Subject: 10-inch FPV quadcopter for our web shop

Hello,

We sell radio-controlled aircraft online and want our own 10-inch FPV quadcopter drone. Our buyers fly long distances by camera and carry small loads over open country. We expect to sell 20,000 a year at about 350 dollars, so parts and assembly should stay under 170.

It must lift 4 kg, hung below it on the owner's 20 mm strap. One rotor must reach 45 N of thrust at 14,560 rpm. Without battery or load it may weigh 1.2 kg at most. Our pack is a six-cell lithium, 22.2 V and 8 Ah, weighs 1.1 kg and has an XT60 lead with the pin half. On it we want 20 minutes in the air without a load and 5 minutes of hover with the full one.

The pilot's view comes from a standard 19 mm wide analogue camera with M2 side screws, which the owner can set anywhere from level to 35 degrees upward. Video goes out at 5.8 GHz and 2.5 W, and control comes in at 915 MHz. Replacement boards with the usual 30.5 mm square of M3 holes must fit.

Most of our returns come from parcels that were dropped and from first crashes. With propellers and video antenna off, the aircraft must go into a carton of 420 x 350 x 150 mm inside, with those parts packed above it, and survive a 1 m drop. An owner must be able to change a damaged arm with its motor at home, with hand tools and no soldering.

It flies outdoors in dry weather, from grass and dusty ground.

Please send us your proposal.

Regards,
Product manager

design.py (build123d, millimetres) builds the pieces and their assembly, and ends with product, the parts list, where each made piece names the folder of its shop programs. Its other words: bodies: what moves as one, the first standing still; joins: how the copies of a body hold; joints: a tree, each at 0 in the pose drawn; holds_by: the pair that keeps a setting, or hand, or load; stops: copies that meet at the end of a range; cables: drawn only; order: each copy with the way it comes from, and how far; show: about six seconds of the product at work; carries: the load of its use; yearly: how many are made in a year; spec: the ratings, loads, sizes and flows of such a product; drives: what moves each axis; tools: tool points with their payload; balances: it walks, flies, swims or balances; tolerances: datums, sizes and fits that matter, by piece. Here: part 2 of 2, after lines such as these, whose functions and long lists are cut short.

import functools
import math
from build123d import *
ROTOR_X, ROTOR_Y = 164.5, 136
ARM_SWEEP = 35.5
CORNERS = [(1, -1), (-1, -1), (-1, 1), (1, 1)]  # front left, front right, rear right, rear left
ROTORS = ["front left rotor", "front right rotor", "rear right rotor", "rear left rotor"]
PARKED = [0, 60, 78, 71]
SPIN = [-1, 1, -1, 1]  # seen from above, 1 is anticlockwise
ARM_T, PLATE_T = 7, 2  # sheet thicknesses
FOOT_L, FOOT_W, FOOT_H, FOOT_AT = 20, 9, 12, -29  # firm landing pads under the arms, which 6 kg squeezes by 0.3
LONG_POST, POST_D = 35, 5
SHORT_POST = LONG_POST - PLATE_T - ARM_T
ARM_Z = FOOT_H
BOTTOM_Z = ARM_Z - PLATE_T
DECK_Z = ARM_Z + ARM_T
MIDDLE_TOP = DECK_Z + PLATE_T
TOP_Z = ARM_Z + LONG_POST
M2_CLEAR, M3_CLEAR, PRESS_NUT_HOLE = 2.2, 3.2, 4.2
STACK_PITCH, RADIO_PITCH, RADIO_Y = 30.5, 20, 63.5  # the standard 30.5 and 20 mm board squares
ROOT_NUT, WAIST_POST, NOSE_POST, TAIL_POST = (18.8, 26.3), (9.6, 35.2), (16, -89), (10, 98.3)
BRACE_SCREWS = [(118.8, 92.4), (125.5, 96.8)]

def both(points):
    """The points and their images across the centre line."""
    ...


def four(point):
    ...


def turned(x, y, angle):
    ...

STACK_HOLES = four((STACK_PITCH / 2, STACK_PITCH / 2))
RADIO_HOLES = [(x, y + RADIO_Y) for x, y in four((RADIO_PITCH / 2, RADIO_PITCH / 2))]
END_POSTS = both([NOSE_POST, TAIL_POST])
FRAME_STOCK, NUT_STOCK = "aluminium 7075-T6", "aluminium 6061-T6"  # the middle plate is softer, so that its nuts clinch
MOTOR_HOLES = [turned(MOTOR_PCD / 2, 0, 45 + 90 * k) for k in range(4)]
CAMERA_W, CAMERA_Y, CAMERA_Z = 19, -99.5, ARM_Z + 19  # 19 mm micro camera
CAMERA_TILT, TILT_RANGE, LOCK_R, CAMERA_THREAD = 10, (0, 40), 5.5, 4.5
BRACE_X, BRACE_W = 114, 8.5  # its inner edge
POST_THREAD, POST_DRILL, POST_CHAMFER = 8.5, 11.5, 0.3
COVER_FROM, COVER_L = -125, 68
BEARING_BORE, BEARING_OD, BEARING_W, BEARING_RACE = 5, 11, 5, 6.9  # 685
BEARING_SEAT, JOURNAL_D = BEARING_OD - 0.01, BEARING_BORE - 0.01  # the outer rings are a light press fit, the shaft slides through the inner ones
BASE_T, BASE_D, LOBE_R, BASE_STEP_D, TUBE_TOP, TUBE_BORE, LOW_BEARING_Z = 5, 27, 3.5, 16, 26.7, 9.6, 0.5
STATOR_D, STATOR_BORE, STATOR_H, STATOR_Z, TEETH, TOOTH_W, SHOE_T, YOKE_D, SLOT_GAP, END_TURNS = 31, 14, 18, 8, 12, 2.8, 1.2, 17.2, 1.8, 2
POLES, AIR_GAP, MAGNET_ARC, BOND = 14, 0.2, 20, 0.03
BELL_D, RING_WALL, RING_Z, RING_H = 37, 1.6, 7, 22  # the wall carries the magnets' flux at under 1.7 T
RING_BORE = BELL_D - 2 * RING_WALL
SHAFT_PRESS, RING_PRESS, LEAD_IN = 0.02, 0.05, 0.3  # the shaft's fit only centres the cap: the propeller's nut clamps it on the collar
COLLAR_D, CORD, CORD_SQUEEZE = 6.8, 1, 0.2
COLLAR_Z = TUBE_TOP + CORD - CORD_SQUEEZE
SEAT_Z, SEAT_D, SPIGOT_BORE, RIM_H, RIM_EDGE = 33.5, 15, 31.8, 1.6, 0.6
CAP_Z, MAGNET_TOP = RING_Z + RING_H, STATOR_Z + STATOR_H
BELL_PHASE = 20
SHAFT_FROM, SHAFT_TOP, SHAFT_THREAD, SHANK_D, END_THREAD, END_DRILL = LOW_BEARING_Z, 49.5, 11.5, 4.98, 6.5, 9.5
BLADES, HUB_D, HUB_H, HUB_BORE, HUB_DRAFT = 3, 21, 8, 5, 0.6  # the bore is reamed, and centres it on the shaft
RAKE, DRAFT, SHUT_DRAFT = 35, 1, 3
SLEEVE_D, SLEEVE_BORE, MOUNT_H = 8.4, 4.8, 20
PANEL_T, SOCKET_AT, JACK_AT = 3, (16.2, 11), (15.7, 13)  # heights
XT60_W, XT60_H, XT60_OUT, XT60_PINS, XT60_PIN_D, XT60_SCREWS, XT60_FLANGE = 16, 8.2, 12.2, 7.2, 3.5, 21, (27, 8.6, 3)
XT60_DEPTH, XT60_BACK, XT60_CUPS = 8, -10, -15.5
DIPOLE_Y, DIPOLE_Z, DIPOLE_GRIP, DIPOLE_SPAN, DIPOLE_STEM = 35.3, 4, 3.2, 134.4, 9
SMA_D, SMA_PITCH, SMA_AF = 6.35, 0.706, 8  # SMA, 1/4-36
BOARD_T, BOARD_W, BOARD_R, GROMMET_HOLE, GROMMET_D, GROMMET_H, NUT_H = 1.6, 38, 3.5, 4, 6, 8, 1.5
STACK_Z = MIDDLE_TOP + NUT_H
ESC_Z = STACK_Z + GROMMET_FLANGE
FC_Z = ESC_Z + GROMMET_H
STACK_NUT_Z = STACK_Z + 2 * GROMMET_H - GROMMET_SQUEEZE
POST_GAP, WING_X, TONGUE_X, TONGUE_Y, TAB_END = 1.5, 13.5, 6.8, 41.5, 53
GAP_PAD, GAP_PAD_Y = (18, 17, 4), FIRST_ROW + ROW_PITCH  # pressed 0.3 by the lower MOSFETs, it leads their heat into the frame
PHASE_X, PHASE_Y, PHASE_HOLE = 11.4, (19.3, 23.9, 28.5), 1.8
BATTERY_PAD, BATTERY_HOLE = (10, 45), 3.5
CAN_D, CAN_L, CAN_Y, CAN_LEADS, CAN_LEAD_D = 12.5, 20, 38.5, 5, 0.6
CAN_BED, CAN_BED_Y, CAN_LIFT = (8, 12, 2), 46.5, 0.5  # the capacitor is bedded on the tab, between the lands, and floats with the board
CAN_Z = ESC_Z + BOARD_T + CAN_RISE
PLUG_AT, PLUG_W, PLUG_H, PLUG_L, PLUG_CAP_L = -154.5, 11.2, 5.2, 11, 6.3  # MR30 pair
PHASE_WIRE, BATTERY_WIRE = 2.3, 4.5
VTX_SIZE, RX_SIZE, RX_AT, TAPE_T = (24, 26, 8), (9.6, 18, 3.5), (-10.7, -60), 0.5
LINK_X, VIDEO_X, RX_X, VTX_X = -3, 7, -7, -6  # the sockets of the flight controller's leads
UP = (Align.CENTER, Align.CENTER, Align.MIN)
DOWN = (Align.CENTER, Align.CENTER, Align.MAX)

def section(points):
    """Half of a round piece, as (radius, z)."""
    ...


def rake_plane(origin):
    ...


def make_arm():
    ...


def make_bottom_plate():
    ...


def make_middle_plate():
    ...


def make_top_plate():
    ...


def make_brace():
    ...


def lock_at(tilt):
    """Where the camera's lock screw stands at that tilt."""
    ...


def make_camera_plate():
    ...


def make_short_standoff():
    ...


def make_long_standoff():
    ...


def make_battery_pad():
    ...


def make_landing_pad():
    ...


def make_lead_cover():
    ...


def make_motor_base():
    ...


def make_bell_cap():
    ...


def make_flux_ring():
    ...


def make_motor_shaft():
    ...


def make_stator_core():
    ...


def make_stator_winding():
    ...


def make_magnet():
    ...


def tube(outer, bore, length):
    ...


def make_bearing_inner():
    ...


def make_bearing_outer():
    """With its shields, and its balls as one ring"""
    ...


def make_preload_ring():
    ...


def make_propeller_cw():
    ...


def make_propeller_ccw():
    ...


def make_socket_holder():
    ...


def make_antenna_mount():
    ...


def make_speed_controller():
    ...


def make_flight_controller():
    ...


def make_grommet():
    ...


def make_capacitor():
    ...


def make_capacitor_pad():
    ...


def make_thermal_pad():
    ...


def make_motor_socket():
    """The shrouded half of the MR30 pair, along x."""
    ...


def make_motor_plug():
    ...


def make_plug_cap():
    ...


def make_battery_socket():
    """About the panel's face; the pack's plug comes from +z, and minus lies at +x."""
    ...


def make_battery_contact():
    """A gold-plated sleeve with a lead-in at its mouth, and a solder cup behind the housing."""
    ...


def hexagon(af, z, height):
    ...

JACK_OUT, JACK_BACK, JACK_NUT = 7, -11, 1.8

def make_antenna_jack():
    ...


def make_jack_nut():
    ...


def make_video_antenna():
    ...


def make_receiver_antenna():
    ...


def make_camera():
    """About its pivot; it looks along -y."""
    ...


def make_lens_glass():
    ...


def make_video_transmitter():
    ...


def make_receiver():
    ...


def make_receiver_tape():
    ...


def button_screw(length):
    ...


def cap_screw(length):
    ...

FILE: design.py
def lock_nut(d, af, hex_h, height):
    with BuildPart() as nut:
        add(hexagon(af, 0, hex_h))
        revolve(section([(0, 0), (af / 2, 0), (0.58 * af, 0.1 * d), (0.58 * af, hex_h - 0.1 * d), (af / 2, hex_h), (0, hex_h)]), mode=Mode.INTERSECT)
        with Locations((0, 0, hex_h)):
            Cone(0.47 * af, 0.4 * af, height - hex_h, align=UP)
        Hole(d / 2)
    return nut.part  # ISO 10511


def make_press_nut():
    with BuildPart() as nut:
        Cylinder(3.15, NUT_H, align=UP)
        Cylinder(PRESS_NUT_HOLE / 2, 0.9, align=DOWN)
        Hole(1.5)
    return nut.part


# ---------------------------------------------------------------- places
def heading(corner):
    x, y = turned(1, 0, ARM_SWEEP)
    return math.degrees(math.atan2(corner[1] * y, corner[0] * x))


def arm_place(corner, s=0, z=DECK_Z):
    """On an arm, s from its motor axis; x points outward."""
    return Location((corner[0] * ROTOR_X, corner[1] * ROTOR_Y, z), (0, 0, heading(corner))) * Location((s, 0, 0))


def motor_places(z=0):
    return [arm_place(c, 0, DECK_Z + z) for c in CORNERS]


def rotor_places(z=0, turn=0):
    return [Location((sx * ROTOR_X, sy * ROTOR_Y, DECK_Z + z), (0, 0, angle + turn)) for (sx, sy), angle in zip(CORNERS, PARKED)]


OVER = Location((0, 0, 0), (180, 0, 0))
HOLDER_PLACE = Location((0, TAIL_POST[1], ARM_Z + MOUNT_H))
MOUNT_PLACE = Location((0, TAIL_POST[1], ARM_Z))
SOCKET_PLACE = HOLDER_PLACE * Location(rake_plane(SOCKET_AT))
JACK_PLACE = MOUNT_PLACE * Location(rake_plane(JACK_AT))
CAMERA_PLACE = Location((0, CAMERA_Y, CAMERA_Z), (-CAMERA_TILT, 0, 0))
BRACE_POINTS = [(sx * x, sy * y) for sx, sy in CORNERS for x, y in BRACE_SCREWS]
BEARING_Z = (LOW_BEARING_Z, TUBE_TOP - BEARING_W)
WASHER_T, WAVE_WASHER_D = 0.5, 5


def camera_screw_places(out):
    return [CAMERA_PLACE * Location((side * (CAMERA_W / 2 + PLATE_T + out), *p), (0, 90 * side, 0)) for side in (1, -1) for p in ((0, 0), lock_at(0))]


if __name__ == "__main__":
    arm, brace, cheek = make_arm(), make_brace(), make_camera_plate()
    short_post, long_post, foot, cover = make_short_standoff(), make_long_standoff(), make_landing_pad(), make_lead_cover()
    base, cap, ring, shaft = make_motor_base(), make_bell_cap(), make_flux_ring(), make_motor_shaft()
    core, winding, magnet, inner, outer = make_stator_core(), make_stator_winding(), make_magnet(), make_bearing_inner(), make_bearing_outer()
    prop_cw, prop_ccw, grommet, press_nut = make_propeller_cw(), make_propeller_ccw(), make_grommet(), make_press_nut()
    motor_socket, motor_plug, plug_cap, contact = make_motor_socket(), make_motor_plug(), make_plug_cap(), make_battery_contact()
    preload_ring, gap_pad = make_preload_ring(), make_thermal_pad()
    m3 = {length: button_screw(length) for length in (6, 8, 12, 14, 16, 35)}
    m2, wave_washer = cap_screw(6), tube(WAVE_WASHER_D, M2_CLEAR, WASHER_T)
    washer, prop_nut, m3_nut = tube(7, M3_CLEAR, WASHER_T), lock_nut(5, 8, 4.7, 6.2), lock_nut(3, 5.5, 2.4, 4)
    hubs = rotor_places(SEAT_Z + HUB_H / 2)
    assembly = Compound(children=[
        Location((0, 0, BOTTOM_Z)) * make_bottom_plate(),  # Bottom plate-1
        *[(arm_place(c, 0, ARM_Z) if c[0] == c[1] else arm_place(c) * OVER) * arm for c in CORNERS],  # Arm
        Location((0, 0, DECK_Z)) * make_middle_plate(),  # Middle plate-1
        Location((0, 0, TOP_Z)) * make_top_plate(),  # Top plate-1
        Location((0, 0, TOP_Z + PLATE_T)) * make_battery_pad(),  # Battery pad-1
        *[Location((side * BRACE_X, 0, BOTTOM_Z), (0, 0, 90 - 90 * side)) * brace for side in (1, -1)],  # Brace
        *[Location(Plane((x, CAMERA_Y, CAMERA_Z), (0, 1, 0), (1, 0, 0))) * cheek for x in (CAMERA_W / 2, -CAMERA_W / 2 - PLATE_T)],  # Camera plate
        *[Location((x, y, MIDDLE_TOP)) * short_post for x, y in four(WAIST_POST)],  # Short standoff
        *[Location((x, y, ARM_Z)) * long_post for x, y in END_POSTS],  # Long standoff
        *[arm_place(c, FOOT_AT, 0) * Location((0, -0.5 * c[0] * c[1], 0)) * foot for c in CORNERS],  # Landing pad
        *[arm_place(c, COVER_FROM) * cover for c in CORNERS],  # Lead cover
        *[Location((x, y, MIDDLE_TOP)) * press_nut for x, y in four(ROOT_NUT) + STACK_HOLES],  # Press nut
        *[Location((x, y, BOTTOM_Z)) * OVER * m3[14] for x, y in four(ROOT_NUT)],  # Arm screw, thread lock
        *[Location((x, y, BOTTOM_Z)) * OVER * m3[16] for x, y in four(WAIST_POST)],  # Root screw, thread lock
        *[Location((x, y, BOTTOM_Z)) * OVER * m3[35] for x, y in STACK_HOLES],  # Stack screw, thread lock
        *[Location((x, y, BOTTOM_Z)) * OVER * m3[8] for x, y in END_POSTS],  # Standoff screw, thread lock
        *[Location((x, y, TOP_Z + PLATE_T)) * m3[8] for x, y in four(WAIST_POST) + END_POSTS],  # Standoff screw, thread lock
        *[Location((x, y, DECK_Z)) * m3[14] for x, y in BRACE_POINTS],  # Brace screw
        *[Location((x, y, BOTTOM_Z)) * OVER * m3_nut for x, y in BRACE_POINTS],  # Brace lock nut
        *[place * base for place in motor_places()],  # Motor base
        *[place * core for place in motor_places(STATOR_Z)],  # Motor stator core
        *[place * winding for place in motor_places(STATOR_Z)],  # Motor stator winding
        *[place * outer for z in BEARING_Z for place in motor_places(z)],  # Bearing outer ring
        *[place * inner for z in BEARING_Z for place in motor_places(z)],  # Bearing inner ring
        *[place * shaft for place in rotor_places()],  # Motor shaft
        *[place * cap for place in rotor_places(0, BELL_PHASE)],  # Bell cap
        *[place * ring for place in rotor_places(RING_Z)],  # Rotor flux ring
        *[place * Rotation(0, 0, 360 * k / POLES - MAGNET_ARC / 2) * magnet for place in rotor_places(STATOR_Z, BELL_PHASE) for k in range(POLES)],  # Rotor magnet
        *[place * preload_ring for place in rotor_places((TUBE_TOP + COLLAR_Z) / 2)],  # Preload ring
        *[place * washer for place in rotor_places(SHAFT_FROM - WASHER_T)],  # Shaft washer
        *[place * OVER * m3[6] for place in rotor_places(SHAFT_FROM - WASHER_T)],  # Shaft screw, thread lock
        *[place * Location(p) * OVER * m3[12] for place in motor_places(-ARM_T) for p in MOTOR_HOLES],  # Motor screw, thread lock
        *[place * prop_cw for place in hubs[0::2]],  # Propeller CW
        *[place * prop_ccw for place in hubs[1::2]],  # Propeller CCW
        *[place * prop_nut for place in rotor_places(SEAT_Z + HUB_H, 30)],  # Prop lock nut
        *[arm_place(c, PLUG_AT) * motor_socket for c in CORNERS],  # Phase socket
        *[arm_place(c, PLUG_AT) * motor_plug for c in CORNERS],  # Phase plug
        *[arm_place(c, PLUG_AT) * Rotation(0, 0, turn) * Location((PLUG_L / 2, 0, 0)) * plug_cap for turn in (0, 180) for c in CORNERS],  # Phase plug cap
        Location((0, 0, ESC_Z)) * make_speed_controller(),  # Speed controller board-1
        Location((0, 0, FC_Z)) * make_flight_controller(),  # Flight controller board-1
        *[Location((x, y, STACK_Z + k * GROMMET_H)) * grommet for k in (0, 1) for x, y in STACK_HOLES],  # Grommet
        *[Location((x, y, STACK_NUT_Z)) * m3_nut for x, y in STACK_HOLES],  # Stack lock nut
        Location((0, CAN_Y, CAN_Z), (-90, 0, 0)) * make_capacitor(),  # Capacitor-1
        Location((0, CAN_BED_Y, ESC_Z + BOARD_T)) * make_capacitor_pad(),  # Capacitor pad-1
        *[Location((0, end * GAP_PAD_Y, MIDDLE_TOP)) * gap_pad for end in (1, -1)],  # Thermal pad
        Location((0, RADIO_Y, ARM_Z)) * make_video_transmitter(),  # Video transmitter-1
        *[Location((x, y, BOTTOM_Z)) * OVER * m2 for x, y in RADIO_HOLES],  # Transmitter screw, thread lock
        Location((*RX_AT, ARM_Z)) * make_receiver_tape(),  # Receiver tape-1
        Location((*RX_AT, ARM_Z + TAPE_T)) * make_receiver(),  # Radio receiver-1
        MOUNT_PLACE * make_antenna_mount(),  # Antenna mount-1
        JACK_PLACE * make_antenna_jack(),  # Antenna jack-1
        JACK_PLACE * make_jack_nut(),  # Jack nut-1
        JACK_PLACE * make_video_antenna(),  # Video antenna-1
        MOUNT_PLACE * Location((0, DIPOLE_Y, DIPOLE_Z)) * make_receiver_antenna(),  # Receiver antenna-1
        HOLDER_PLACE * make_socket_holder(),  # Socket holder-1
        SOCKET_PLACE * make_battery_socket(),  # Battery socket-1
        *[SOCKET_PLACE * Location(p) * contact for p in both([(XT60_PINS / 2, 0)])],  # Battery contact
        *[SOCKET_PLACE * Location(p) * m2 for p in both([(XT60_SCREWS / 2, 0)])],  # Socket screw, thread lock
        CAMERA_PLACE * make_camera(),  # Camera-1
        CAMERA_PLACE * make_lens_glass(),  # Camera lens-1
        *[place * wave_washer for place in camera_screw_places(0)],  # Camera wave washer
        *[place * m2 for place in camera_screw_places(WASHER_T)],  # Camera screw
    ])


# ---------------------------------------------------------------- wiring
def lead(d, colour, *points, start=None, end=None, first="frame"):
    """A cable through points; it leaves and arrives along start and end."""
    points = [Vector(p) for p in points]
    ways = [((b - p).normalized() + (p - a).normalized()) if a != p != b else b - a for a, p, b in zip(points[:1] + points, points, points[1:] + points[-1:])]
    ways[0], ways[-1] = Vector(start or ways[0]), Vector(end or ways[-1])
    tidy = lambda v: [round(c, 2) for c in v]
    return {"d": d, "finish": colour, "through": [[first if k == 0 else "frame", tidy(p), tidy(way.normalized())] for k, (p, way) in enumerate(zip(points, ways))]}


def phase_leads(corner):
    sx, sy = corner
    at = lambda s, v, z: (arm_place(corner) * Location((s, v * sx * sy, z))).position
    inward, low, leads = at(-1, 0, 0) - at(0, 0, 0), PHASE_WIRE / 2 + 0.02, []
    for k, pad_y in zip((-1, 0, 1), PHASE_Y):
        v, pin, reach = k * PHASE_WIRE, k * 3.5, PLUG_L / 2 + PLUG_CAP_L
        leads.append(lead(PHASE_WIRE, "black rubber", at(-11, v, STATOR_Z - END_TURNS), at(-15, v, 2.6), at(-23, v, low), at(-32, v, low), at(COVER_FROM + COVER_L, v, low),
                          at(COVER_FROM, v, low), at(COVER_FROM - 3, v, low), at(PLUG_AT + reach, pin, PLUG_H / 2), at(PLUG_AT + reach - 4, pin, PLUG_H / 2), end=inward))
        leads.append(lead(PHASE_WIRE, "black rubber", at(PLUG_AT - reach + 4, pin, PLUG_H / 2), at(PLUG_AT - reach, pin, PLUG_H / 2), at(PLUG_AT - reach - 11, k * 2.6 + 0.4, 6.6),
                          (sx * (PHASE_X + 0.6), sy * (pad_y + 0.5), ESC_Z + BOARD_T + low), start=inward, end=(-sx, -0.9 * sy, 0)))
    return leads


def inside(x, y, height):
    """A point in the body, that high over the bottom plate."""
    return x, y, ARM_Z + height


def battery_lead(side, colour, aside, run):
    cup = (SOCKET_PLACE * Location((-side * XT60_PINS / 2, 0, XT60_CUPS))).position
    x, y = side * BATTERY_PAD[0], BATTERY_PAD[1]
    return lead(BATTERY_WIRE, colour, cup, inside(side * 3.3, 94, 19.6), inside(aside, 82, 22), inside(run, 68, 29.5), inside(run, y + 10, 32),
                inside(0.56 * x, y + 0.5, 30.3), inside(0.95 * x, y - 0.8, 23), (x, y, ESC_Z + BOARD_T),
                start=(0, *turned(-1, 0, RAKE)), end=(0, 0, -1))


SIGNAL_EDGE, SOCKET_MID = BOARD_W / 2 - 0.3, 1.5
FC_UPPER, FC_LOWER, ESC_UPPER = FC_Z + BOARD_T + SOCKET_MID, FC_Z - SOCKET_MID, ESC_Z + BOARD_T + SOCKET_MID
RX_Z, RX_REAR, VTX_FRONT = ARM_Z + TAPE_T + RX_SIZE[2] / 2, RX_AT[1] + RX_SIZE[1] / 2, RADIO_Y - VTX_SIZE[1] / 2


def ribbon(colours, path, **ends):
    """Wires of 28 AWG side by side at the 1 mm pitch of their JST SH plugs."""
    return [lead(0.8, f"{colour} plastic", *[Vector(p) + Vector(k - (len(colours) - 1) / 2, 0, 0) for p in path], **ends) for k, colour in enumerate(colours)]


def copies(name, *numbers):
    return [f"{name}-{n}" for n in numbers]


def span(first, count):
    return range(first, first + count)


def magnets(n):
    return copies("Rotor magnet", *span(POLES * (n - 1) + 1, POLES))


def propeller_of(n):
    return f"Propeller {'CW' if n % 2 else 'CCW'}-{(n + 1) // 2}"


def put(names, way, travel):
    return {"put": [names] if isinstance(names, str) else list(names), "from": list(way), "travel": travel}


ABOVE, BELOW, OUT_OF_TAIL = (0, 0, 1), (0, 0, -1), (0, *turned(1, 0, RAKE))
FOUR = range(1, 5)


def motor_steps(n):
    return [
        # once its glue has set, the bell is balanced to G6.3 with putty inside the spigot
        {"group": f"bell {n}", "steps": [{"put": [f"Bell cap-{n}"]}, put(f"Motor shaft-{n}", BELOW, 30), put(f"Rotor flux ring-{n}", BELOW, 30), put(magnets(n), BELOW, 30),
                                         put(f"Preload ring-{n}", BELOW, 30)]},
        {"group": f"motor {n}", "steps": [
            {"put": [f"Motor base-{n}"]},
            put([f"Bearing outer ring-{n}", f"Bearing inner ring-{n}"], BELOW, 10), put([f"Bearing outer ring-{n + 4}", f"Bearing inner ring-{n + 4}"], ABOVE, 10),
            put([f"Motor stator core-{n}", f"Motor stator winding-{n}"], ABOVE, 25), put(f"@bell {n}", ABOVE, 30),
            put(f"Shaft washer-{n}", BELOW, 10), put(f"Shaft screw, thread lock-{n}", BELOW, 12)]},
        put(f"@motor {n}", ABOVE, 20), put(copies("Motor screw, thread lock", *span(4 * n - 3, 4)), BELOW, 15),
        put([f"Phase socket-{n}", f"Phase plug-{n}", *copies("Phase plug cap", n, n + 4)], ABOVE, 15)]


def made(folder, material, finish):
    return {"folder": folder, "material": material, "finish": finish}


def fastener(size):
    return {"bought": size, "finish": "blackened steel"}


def unit(name, finish, material, grams, *threads):
    return {"bought": name, "finish": finish, "material": material, "grams": grams, **({"threads": list(threads)} if threads else {})}


def thread(male, d, pitch, start, end):
    return {"male": male, "d": d, "pitch": pitch, "from": list(start), "to": list(end)}


BLACK, YELLOW, ANODISED, GRAPHITE = "#1d1d1f plastic", "#f5b94e plastic", "black anodised", "#3b3b3d anodised"
STATOR = "wound stator of a 3118 brushless motor, 12 slots, 900 rpm/V, 22.2 V, 88 A peak, sensorless"
MR30 = "MR30 three-pole connector pair with caps"
# The M2 threads of the battery socket and the camera are brass inserts in their housings
XT60 = "XT60 panel connector, 60 A, for a 22.2 V 8 Ah lithium battery"
CAMERA = "19 mm analogue FPV camera, 5 V 0.6 W, M12 lens"
M3_ENDS = lambda length: [thread(False, 3, 0.5, (0, 0, z), (0, 0, z + way * POST_THREAD)) for z, way in ((0, 1), (length, -1))]

product = {
    "name": "10-inch FPV quadcopter drone",
    "yearly": 20000,
    "pieces": {
        "Bottom plate": made("bottom_plate", FRAME_STOCK, GRAPHITE),
        "Middle plate": made("middle_plate", NUT_STOCK, GRAPHITE),
        "Top plate": made("top_plate", FRAME_STOCK, GRAPHITE),
        "Arm": made("arm", FRAME_STOCK, "#2c2c2e anodised"),
        "Brace": made("brace", FRAME_STOCK, GRAPHITE),
        "Camera plate": made("camera_plate", FRAME_STOCK, GRAPHITE),
        "Short standoff": {**made("short_standoff", "aluminium 6061-T6", ANODISED), "threads": M3_ENDS(SHORT_POST)},
        "Long standoff": {**made("long_standoff", "aluminium 6061-T6", ANODISED), "threads": M3_ENDS(LONG_POST)},
        "Battery pad": made("battery_pad", "rubber EPDM", "black rubber"),
        "Landing pad": made("landing_pad", "rubber EPDM", "black rubber"),
        "Lead cover": made("lead_cover", "PVC", BLACK),
        "Motor base": made("motor_base", "aluminium 7075-T6", ANODISED),
        "Bell cap": made("bell_cap", "aluminium 7075-T6", ANODISED),
        "Rotor flux ring": made("flux_ring", "structural steel S355", "zinc steel"),
        "Motor shaft": {**made("motor_shaft", "stainless steel 420", "blackened steel"),
                        "threads": [thread(True, 5, 0.8, (0, 0, SHAFT_TOP), (0, 0, SHAFT_TOP - SHAFT_THREAD)), thread(False, 3, 0.5, (0, 0, SHAFT_FROM), (0, 0, SHAFT_FROM + END_THREAD))]},
        "Propeller CW": made("propeller_cw", "PA6-GF30", "#2a2a2c plastic"),
        "Propeller CCW": made("propeller_ccw", "PA6-GF30", "#2a2a2c plastic"),
        "Socket holder": made("socket_holder", "TPU", BLACK),
        "Antenna mount": made("antenna_mount", "TPU", BLACK),
        "Speed controller board": made("speed_controller", "FR4", BLACK),
        "Flight controller board": made("flight_controller", "FR4", BLACK),
        "Motor stator core": unit(STATOR, "#2f8f3a paint", "electrical steel M270-35A", 45.6),
        "Motor stator winding": unit(STATOR, "#24170f paint", "copper", 22.6),
        "Rotor magnet": unit("N52H neodymium arc magnet 18 x 5.7 x 1.2", "nickel", "neodymium", 0.9),
        "Bearing outer ring": {"bought": "BEARING 685"},
        "Bearing inner ring": {"bought": "BEARING 685"},
        "Preload ring": {"bought": "ORING 5x1"},
        "Phase socket": unit(MR30, YELLOW, "PA6", 1.3),
        "Phase plug": unit(MR30, YELLOW, "PA6", 1.2),
        "Phase plug cap": unit(MR30, "#4d4d50 plastic", "PA6", 0.3),
        "Battery socket": unit(XT60, YELLOW, "PA6", 2.8, *[thread(False, 2, 0.4, (x, 0, -PANEL_T), (x, 0, -PANEL_T - XT60_FLANGE[2])) for x, _ in both([(XT60_SCREWS / 2, 0)])]),
        "Battery contact": unit(XT60, "#86683a brass", "brass C360", 2.7),
        "Capacitor": unit("low-ESR electrolytic capacitor 1000 uF 35 V, 12.5 x 20", BLACK, "aluminium 1050-H14", 4),
        "Capacitor pad": unit("bed of elastic MS-polymer adhesive, 0.1 ml", "black rubber", "rubber", 0.15),
        "Thermal pad": unit("soft thermal gap pad 18 x 17 x 4, 6 W/mK, insulating, self-adhesive", "#55565a rubber", "silicone", 3.7),
        "Receiver tape": unit("double-sided foam tape 7.6 x 17 x 0.5", "black rubber", "foam", 0.05),
        "Grommet": unit("M3 anti-vibration grommet 6 x 8", "black rubber", "silicone", 0.15),
        "Video transmitter": unit("5.8 GHz 2.5 W video transmitter with heat sink, 7 to 26 V", ANODISED, "aluminium 6061-T6", 11,
                                  *[thread(False, 2, 0.4, (x, y, 0), (x, y, 4.5)) for x, y in four((RADIO_PITCH / 2, RADIO_PITCH / 2))]),
        "Radio receiver": unit("915 MHz control receiver in heat-shrink, 5 V 0.5 W", BLACK, "FR4", 1),
        "Antenna jack": unit("SMA bulkhead jack on an MMCX pigtail", "brass", "brass C360", 3, thread(True, SMA_D, SMA_PITCH, (0, 0, JACK_OUT), (0, 0, -PANEL_T))),
        "Jack nut": unit("SMA panel nut 1/4-36", "brass", "brass C360", 0.4, thread(False, SMA_D, SMA_PITCH, (0, 0, 0), (0, 0, JACK_NUT))),
        "Video antenna": unit("5.8 GHz circular-polarised antenna, 160 mm, SMA", "#1c1819 plastic", "PC", 12, thread(False, SMA_D, SMA_PITCH, (0, 0, JACK_NUT + 0.7), (0, 0, JACK_OUT))),
        "Receiver antenna": unit("915 MHz T dipole antenna with U.FL lead", BLACK, "TPU", 3.5),
        "Camera": unit(CAMERA, "#29292b plastic", "PC", 7.5,
                       *[thread(False, 2, 0.4, (side * CAMERA_W / 2, *p), (side * (CAMERA_W / 2 - CAMERA_THREAD), *p)) for side in (1, -1) for p in ((0, 0), lock_at(0))]),
        "Camera lens": unit(CAMERA, "#59603f plastic", "glass", 0.5),
        "Press nut": fastener("CLINCH M3"),  # pressed in after anodising
        "Arm screw, thread lock": fastener("ISO7380 M3x14"),
        "Root screw, thread lock": fastener("ISO7380 M3x16"),
        "Stack screw, thread lock": fastener("ISO7380 M3x35"),
        "Standoff screw, thread lock": fastener("ISO7380 M3x8"),
        "Brace screw": fastener("ISO7380 M3x14"),
        "Brace lock nut": fastener("ISO10511 M3"),
        "Motor screw, thread lock": fastener("ISO7380 M3x12"),
        "Shaft screw, thread lock": fastener("ISO7380 M3x6"),
        "Transmitter screw, thread lock": fastener("ISO4762 M2x6"),
        "Socket screw, thread lock": fastener("ISO4762 M2x6"),
        "Camera screw": fastener("ISO4762 M2x6"),
        "Camera wave washer": fastener("DIN137 M2"),  # locks its screw, which draws it flat
        "Shaft washer": {"bought": "ISO7089 M3"},
        "Prop lock nut": fastener("ISO7040 M5"),
        "Stack lock nut": fastener("ISO10511 M3"),
    },
    "bodies": {
        "frame": ["Bottom plate-1"],
        **{name: [f"Motor shaft-{n}", f"Bell cap-{n}", f"Rotor flux ring-{n}", *magnets(n), *copies("Bearing inner ring", n, n + 4), f"Shaft washer-{n}",
                  f"Preload ring-{n}", f"Shaft screw, thread lock-{n}", propeller_of(n), f"Prop lock nut-{n}"] for n, name in zip(FOUR, ROTORS)},
        "camera": ["Camera-1", "Camera lens-1", *copies("Camera screw", *FOUR), *copies("Camera wave washer", *FOUR)],
    },
    "joins": [
        *[[f"Press nut-{n}", "Middle plate-1", "press"] for n in span(1, 8)],
        *[join for n in FOUR for join in (
            [f"Motor stator core-{n}", f"Motor base-{n}", "glue"], [f"Bearing outer ring-{n}", f"Motor base-{n}", "press"], [f"Bearing outer ring-{n + 4}", f"Motor base-{n}", "press"],
            [f"Motor shaft-{n}", f"Bell cap-{n}", "press"], [f"Rotor flux ring-{n}", f"Bell cap-{n}", "press"], *[[m, f"Rotor flux ring-{n}", "glue"] for m in magnets(n)],
            # these three and the battery pad stick by adhesive tape, and peel off
            [f"Landing pad-{n}", f"Arm-{n}", "glue"], [f"Lead cover-{n}", f"Arm-{n}", "glue"], [f"Phase socket-{n}", f"Arm-{n}", "glue"])],
        ["Battery pad-1", "Top plate-1", "glue"],
        # each grommet is buttoned into its hole, a flange on either side of the board
        *[[f"Grommet-{first + k}", board, "snap"] for first, board in ((1, "Speed controller board-1"), (5, "Flight controller board-1")) for k in range(4)],
        ["Capacitor-1", "Speed controller board-1", "solder"], ["Capacitor-1", "Capacitor pad-1", "glue"], ["Capacitor pad-1", "Speed controller board-1", "glue"],
        *[[pad, "Middle plate-1", "glue"] for pad in copies("Thermal pad", 1, 2)],
        ["Radio receiver-1", "Receiver tape-1", "glue"], ["Receiver tape-1", "Bottom plate-1", "glue"],
        *[[piece, f"Long standoff-{n}", "press"] for piece in ("Antenna mount-1", "Socket holder-1") for n in (3, 4)],
        ["Receiver antenna-1", "Antenna mount-1", "snap"],
    ],
    "joints": [
        *[{"name": name, "type": "hinge", "on": "frame", "moves": name, "at": [sx * ROTOR_X, sy * ROTOR_Y, DECK_Z + STATOR_Z + STATOR_H / 2], "axis": [0, 0, 1]}
          for name, (sx, sy) in zip(ROTORS, CORNERS)],
        {"name": "camera tilt", "type": "hinge", "on": "frame", "moves": "camera", "at": [0, CAMERA_Y, CAMERA_Z], "axis": [-1, 0, 0],
         "range": [a - CAMERA_TILT for a in TILT_RANGE], "holds_by": ["Camera-1", "Camera plate-1"]},  # set with the four screws slack, then clamped
    ],
    "stops": [{"joint": "camera tilt", "at": a - CAMERA_TILT, "between": ["Camera screw-2", "Camera plate-1"]} for a in TILT_RANGE],
    "drives": [{"joint": name, "by": [f"Motor stator core-{n}", f"Rotor flux ring-{n}"], "rated": 0.36, "peak": 0.9, "speed": 14560 * 6, "brake": False} for n, name in zip(FOUR, ROTORS)],
    "tolerances": {
        "Motor base": {"features": [*[{"at": [0, 0, z + BEARING_W / 2], "size": "JS6"} for z in BEARING_Z],
                                    *[{"at": [(TUBE_BORE + BEARING_SEAT) / 4, 0, z], "place": 0.03} for z in (BEARING_Z[0] + BEARING_W, BEARING_Z[1])]]},
        "Motor shaft": {"features": [{"at": [JOURNAL_D / 2, 0, TUBE_TOP / 2], "size": "h5"}, {"at": [(BEARING_BORE + SHAFT_PRESS) / 2, 0, CAP_Z + 2], "size": "js5"},
                                     {"at": [(JOURNAL_D + COLLAR_D) / 4, 0, COLLAR_Z], "place": 0.03}]},
        "Bell cap": {"features": [{"at": [0, 0, CAP_Z + 2], "size": "H7"}, {"at": [(RING_BORE + RING_PRESS) / 2, 0, CAP_Z - 1], "size": "js7"}]},
        "Rotor flux ring": {"features": [{"at": [0, 0, RING_H / 2], "size": "H7"}]}},
    # The payload hangs in the user's strap through the bottom plate's slots, steadied by two more round the plate before and
    # behind the arms; a load that is taller than the pads takes off from a stand. The battery is strapped onto its pad
    "tools": [{"on": "Bottom plate-1", "at": [0, 0, BOTTOM_Z], "payload_kg": 4}],
    "carries": [{"on": ["Bottom plate-1"], "newtons": 40}, {"on": ["Top plate-1"], "newtons": 11}],
    "balances": True,

    # Rails
    #   VBAT  22.2 V (25.2 full): battery socket, two 10 AWG leads, speed controller with its capacitor and a 26 V clamp diode;
    #         no fuse or switch; the battery is the user's. It returns through a shunt of 0.25 milliohm, which all five processors read.
    #         They hold it to 60 A lasting and 120 A for 10 s. With the full payload, 6.3 kg in all, a hover takes 53 A,
    #         and 120 A lifts 1.7 times the weight; without payload 60 A lifts 3 times the weight.
    #   +10V  0.1 A, step-down on the speed controller: its four gate drivers
    #   +3V3  0.1 A, step-down on the speed controller: its four processors and the shunt's amplifier
    #   +12V  1 A, step-down on the flight controller: video transmitter
    #   +5V   0.6 A, step-down on the flight controller: camera, receiver, and its +3V3
    #   +3V3  0.2 A, regulator on the flight controller: processor, gyro, barometer, overlay chip
    # Loads
    #   four motors: a MOSFET bridge each on the speed controller, three thin-walled 16 AWG leads through an MR30 pair; back-EMF stands
    #     for an encoder. Within the limit of the sum, one motor may take its peak of 85 A for a second, which warms its leads by 14 K
    #     and its plug by 30 K. A channel that loses its back-EMF, or a current over 160 A, switches the bridge off.
    #     A loaded hover leaves 16 W in the bridges; through the thermal pads, the middle plate and the arms that is a rise of about 40 K.
    #   flight controller: eight-wire link from the speed controller (VBAT, ground, four throttles, telemetry, current)
    #   camera: three wires (5 V, ground, video); video transmitter: four wires (12 V, ground, video, control) and a pigtail to its antenna
    #   receiver: four wires (5 V, ground, serial both ways) and a coaxial lead to the dipole
    #   stop: the disarm switch on the pilot's radio, or loss of the link; pulling the battery plug cuts everything
    # The signal leads' JST SH plugs and the coaxial plugs are left undrawn: each lead ends at its socket's mouth
    "cables": [
        *[cable for corner in CORNERS for cable in phase_leads(corner)],
        battery_lead(1, "#b3282b rubber", 2.2, 2.1), battery_lead(-1, "black rubber", -5.2, -2.8),
        *ribbon(["red", "black", "white", "white", "white", "white", "yellow", "green"],
                [(0, 0.3 - TONGUE_Y, ESC_UPPER), (0, -TONGUE_Y - 0.3, ESC_UPPER), (0, -TONGUE_Y - 4, (ESC_UPPER + FC_UPPER) / 2), (0, -TONGUE_Y, FC_UPPER),
                 (LINK_X, -24, FC_UPPER), (LINK_X, -SIGNAL_EDGE, FC_UPPER)], start=(0, -1, 0), end=(0, 1, 0)),
        *ribbon(["red", "black", "yellow"],
                [(CAMERA_PLACE * Location((6, 8, -5))).position, inside(7, -83, 6), inside(7.5, -75, 6), inside(8, -69, 23), inside(10, -59, 28), inside(14, -42, 24),
                 inside(14, -33, 25), (VIDEO_X + 1, -23, FC_UPPER), (VIDEO_X, -SIGNAL_EDGE, FC_UPPER)],
                start=(0, 1, -0.2), end=(0, 1, 0), first="camera"),  # with a loop for the tilt
        *ribbon(["green", "white", "black", "red"],
                [(-12, RX_REAR, RX_Z), inside(-12.3, -46, 5), inside(-14.2, -41.5, 14), inside(-14.2, -33, 20.5), (RX_X - 1, -23, FC_LOWER), (RX_X, -SIGNAL_EDGE, FC_LOWER)],
                start=(0, 1, 0), end=(0, 1, 0)),
        *ribbon(["green", "yellow", "black", "red"],
                [(VTX_X, SIGNAL_EDGE, FC_UPPER), (VTX_X - 1, 23, FC_UPPER), inside(-14, 31, 22), inside(-14.4, 35.5, 17), inside(-14, 39, 12), inside(-12, 43.5, 8.8),
                 inside(-9.5, 47, 5.3), inside(-9, VTX_FRONT, 4.5)], start=(0, 1, 0), end=(0, 1, 0)),
        lead(1.8, "#77777c plastic", inside(2, VTX_FRONT + VTX_SIZE[1] + 3, 3.5), inside(2, 88, 3), inside(0.4, 98, 3.6), (JACK_PLACE * Location((0, 0, JACK_BACK))).position,
             start=(0, 1, 0), end=OUT_OF_TAIL),
        lead(1.1, "black plastic", (-8, RX_REAR, RX_Z), inside(-8.3, -47, 4.5), inside(-10.5, -43, 9), inside(-13, -36, 9.8), inside(-10.8, -25, 9.7), inside(-10.8, 25, 9.7),
             inside(-13, 36, 9.8), inside(-9.5, 45, 10.3), inside(-7.8, 55, 9), inside(-7.8, 77, 8.8), inside(-6.5, 88, 4), inside(-2.5, 97, 1.5), inside(0, 110, 2),
             inside(0, TAIL_POST[1] + DIPOLE_Y - DIPOLE_STEM, DIPOLE_Z), start=(0, 1, 0), end=(0, 1, 0)),
    ],
    "order": [
        {"put": ["Bottom plate-1"]},
        *[put(arm, ABOVE, 20) for arm in copies("Arm", *FOUR)],
        {"group": "middle", "steps": [{"put": ["Middle plate-1"]}, put(copies("Press nut", *span(1, 8)), ABOVE, 10)]},
        put("@middle", ABOVE, 20),
        put(copies("Arm screw, thread lock", *FOUR), BELOW, 20), put(copies("Stack screw, thread lock", *FOUR), BELOW, 40),
        put(copies("Short standoff", *FOUR), ABOVE, 30), put(copies("Root screw, thread lock", *FOUR), BELOW, 25),
        put(copies("Brace screw", *span(1, 8)), ABOVE, 20), put(copies("Brace", 1, 2), BELOW, 15), put(copies("Brace lock nut", *span(1, 8)), BELOW, 12),
        put(copies("Long standoff", *FOUR), ABOVE, 40), put(copies("Standoff screw, thread lock", *FOUR), BELOW, 12),
        *[step for n in FOUR for step in motor_steps(n)],
        put(copies("Lead cover", *FOUR), ABOVE, 15), put(copies("Landing pad", *FOUR), BELOW, 15),
        put("Video transmitter-1", ABOVE, 40), put(copies("Transmitter screw, thread lock", *FOUR), BELOW, 10),
        put("Receiver tape-1", ABOVE, 30), put("Radio receiver-1", ABOVE, 30),
        # battery and motor leads are soldered to the board on a preheater, before its capacitor and grommets are on
        {"group": "speed controller", "steps": [{"put": ["Speed controller board-1"]}, put("Capacitor pad-1", ABOVE, 10), put("Capacitor-1", ABOVE, 15),
                                                put(copies("Grommet", *FOUR), ABOVE, 10)]},
        put(copies("Thermal pad", 1, 2), ABOVE, 30), put("@speed controller", ABOVE, 30),
        {"group": "flight controller", "steps": [{"put": ["Flight controller board-1"]}, put(copies("Grommet", *span(5, 4)), ABOVE, 10)]},
        put("@flight controller", ABOVE, 25), put(copies("Stack lock nut", *FOUR), ABOVE, 12),
        {"group": "antenna mount", "steps": [{"put": ["Antenna mount-1"]}, put("Antenna jack-1", [-c for c in OUT_OF_TAIL], 30), put("Jack nut-1", OUT_OF_TAIL, 12)]},
        put("@antenna mount", ABOVE, 40), put("Receiver antenna-1", (0, 1, 0), 20),
        {"group": "socket holder", "steps": [{"put": ["Socket holder-1"]}, put(["Battery socket-1", *copies("Battery contact", 1, 2)], (0, *turned(0, -1, RAKE)), 25),
                                             put(copies("Socket screw, thread lock", 1, 2), OUT_OF_TAIL, 20)]},
        put("@socket holder", ABOVE, 25),
        {"group": "nose", "steps": [{"put": ["Camera-1", "Camera lens-1"]}, *[put(names, (side, 0, 0), 10) for n, side in ((1, 1), (2, -1)) for names in (
            f"Camera plate-{n}", copies("Camera wave washer", 2 * n - 1, 2 * n), copies("Camera screw", 2 * n - 1, 2 * n))]]},
        put("@nose", ABOVE, 45),
        put("Top plate-1", ABOVE, 20), put(copies("Standoff screw, thread lock", *span(5, 8)), ABOVE, 12), put("Battery pad-1", ABOVE, 10),
        put("Video antenna-1", OUT_OF_TAIL, 20),
        put([propeller_of(n) for n in FOUR], ABOVE, 25), put(copies("Prop lock nut", *FOUR), ABOVE, 15),
    ],
    "show": [
        {"move": {"camera tilt": -10}, "seconds": 0.6}, {"move": {"camera tilt": 25}, "seconds": 0.9},
        {"move": {name: 360 * way for name, way in zip(ROTORS, SPIN)}, "seconds": 1.5, "steady": True},
        {"move": {name: 2520 * way for name, way in zip(ROTORS, SPIN)}, "seconds": 3, "steady": True},
    ],
    "spec": {"grams": 1150, "volts": 22.2, "use": "aircraft, outdoor", "rpm": 14560,
             "loads": [{"on": "Motor base-1", "newtons": 45, "way": [0, 0, 1]}]},
}
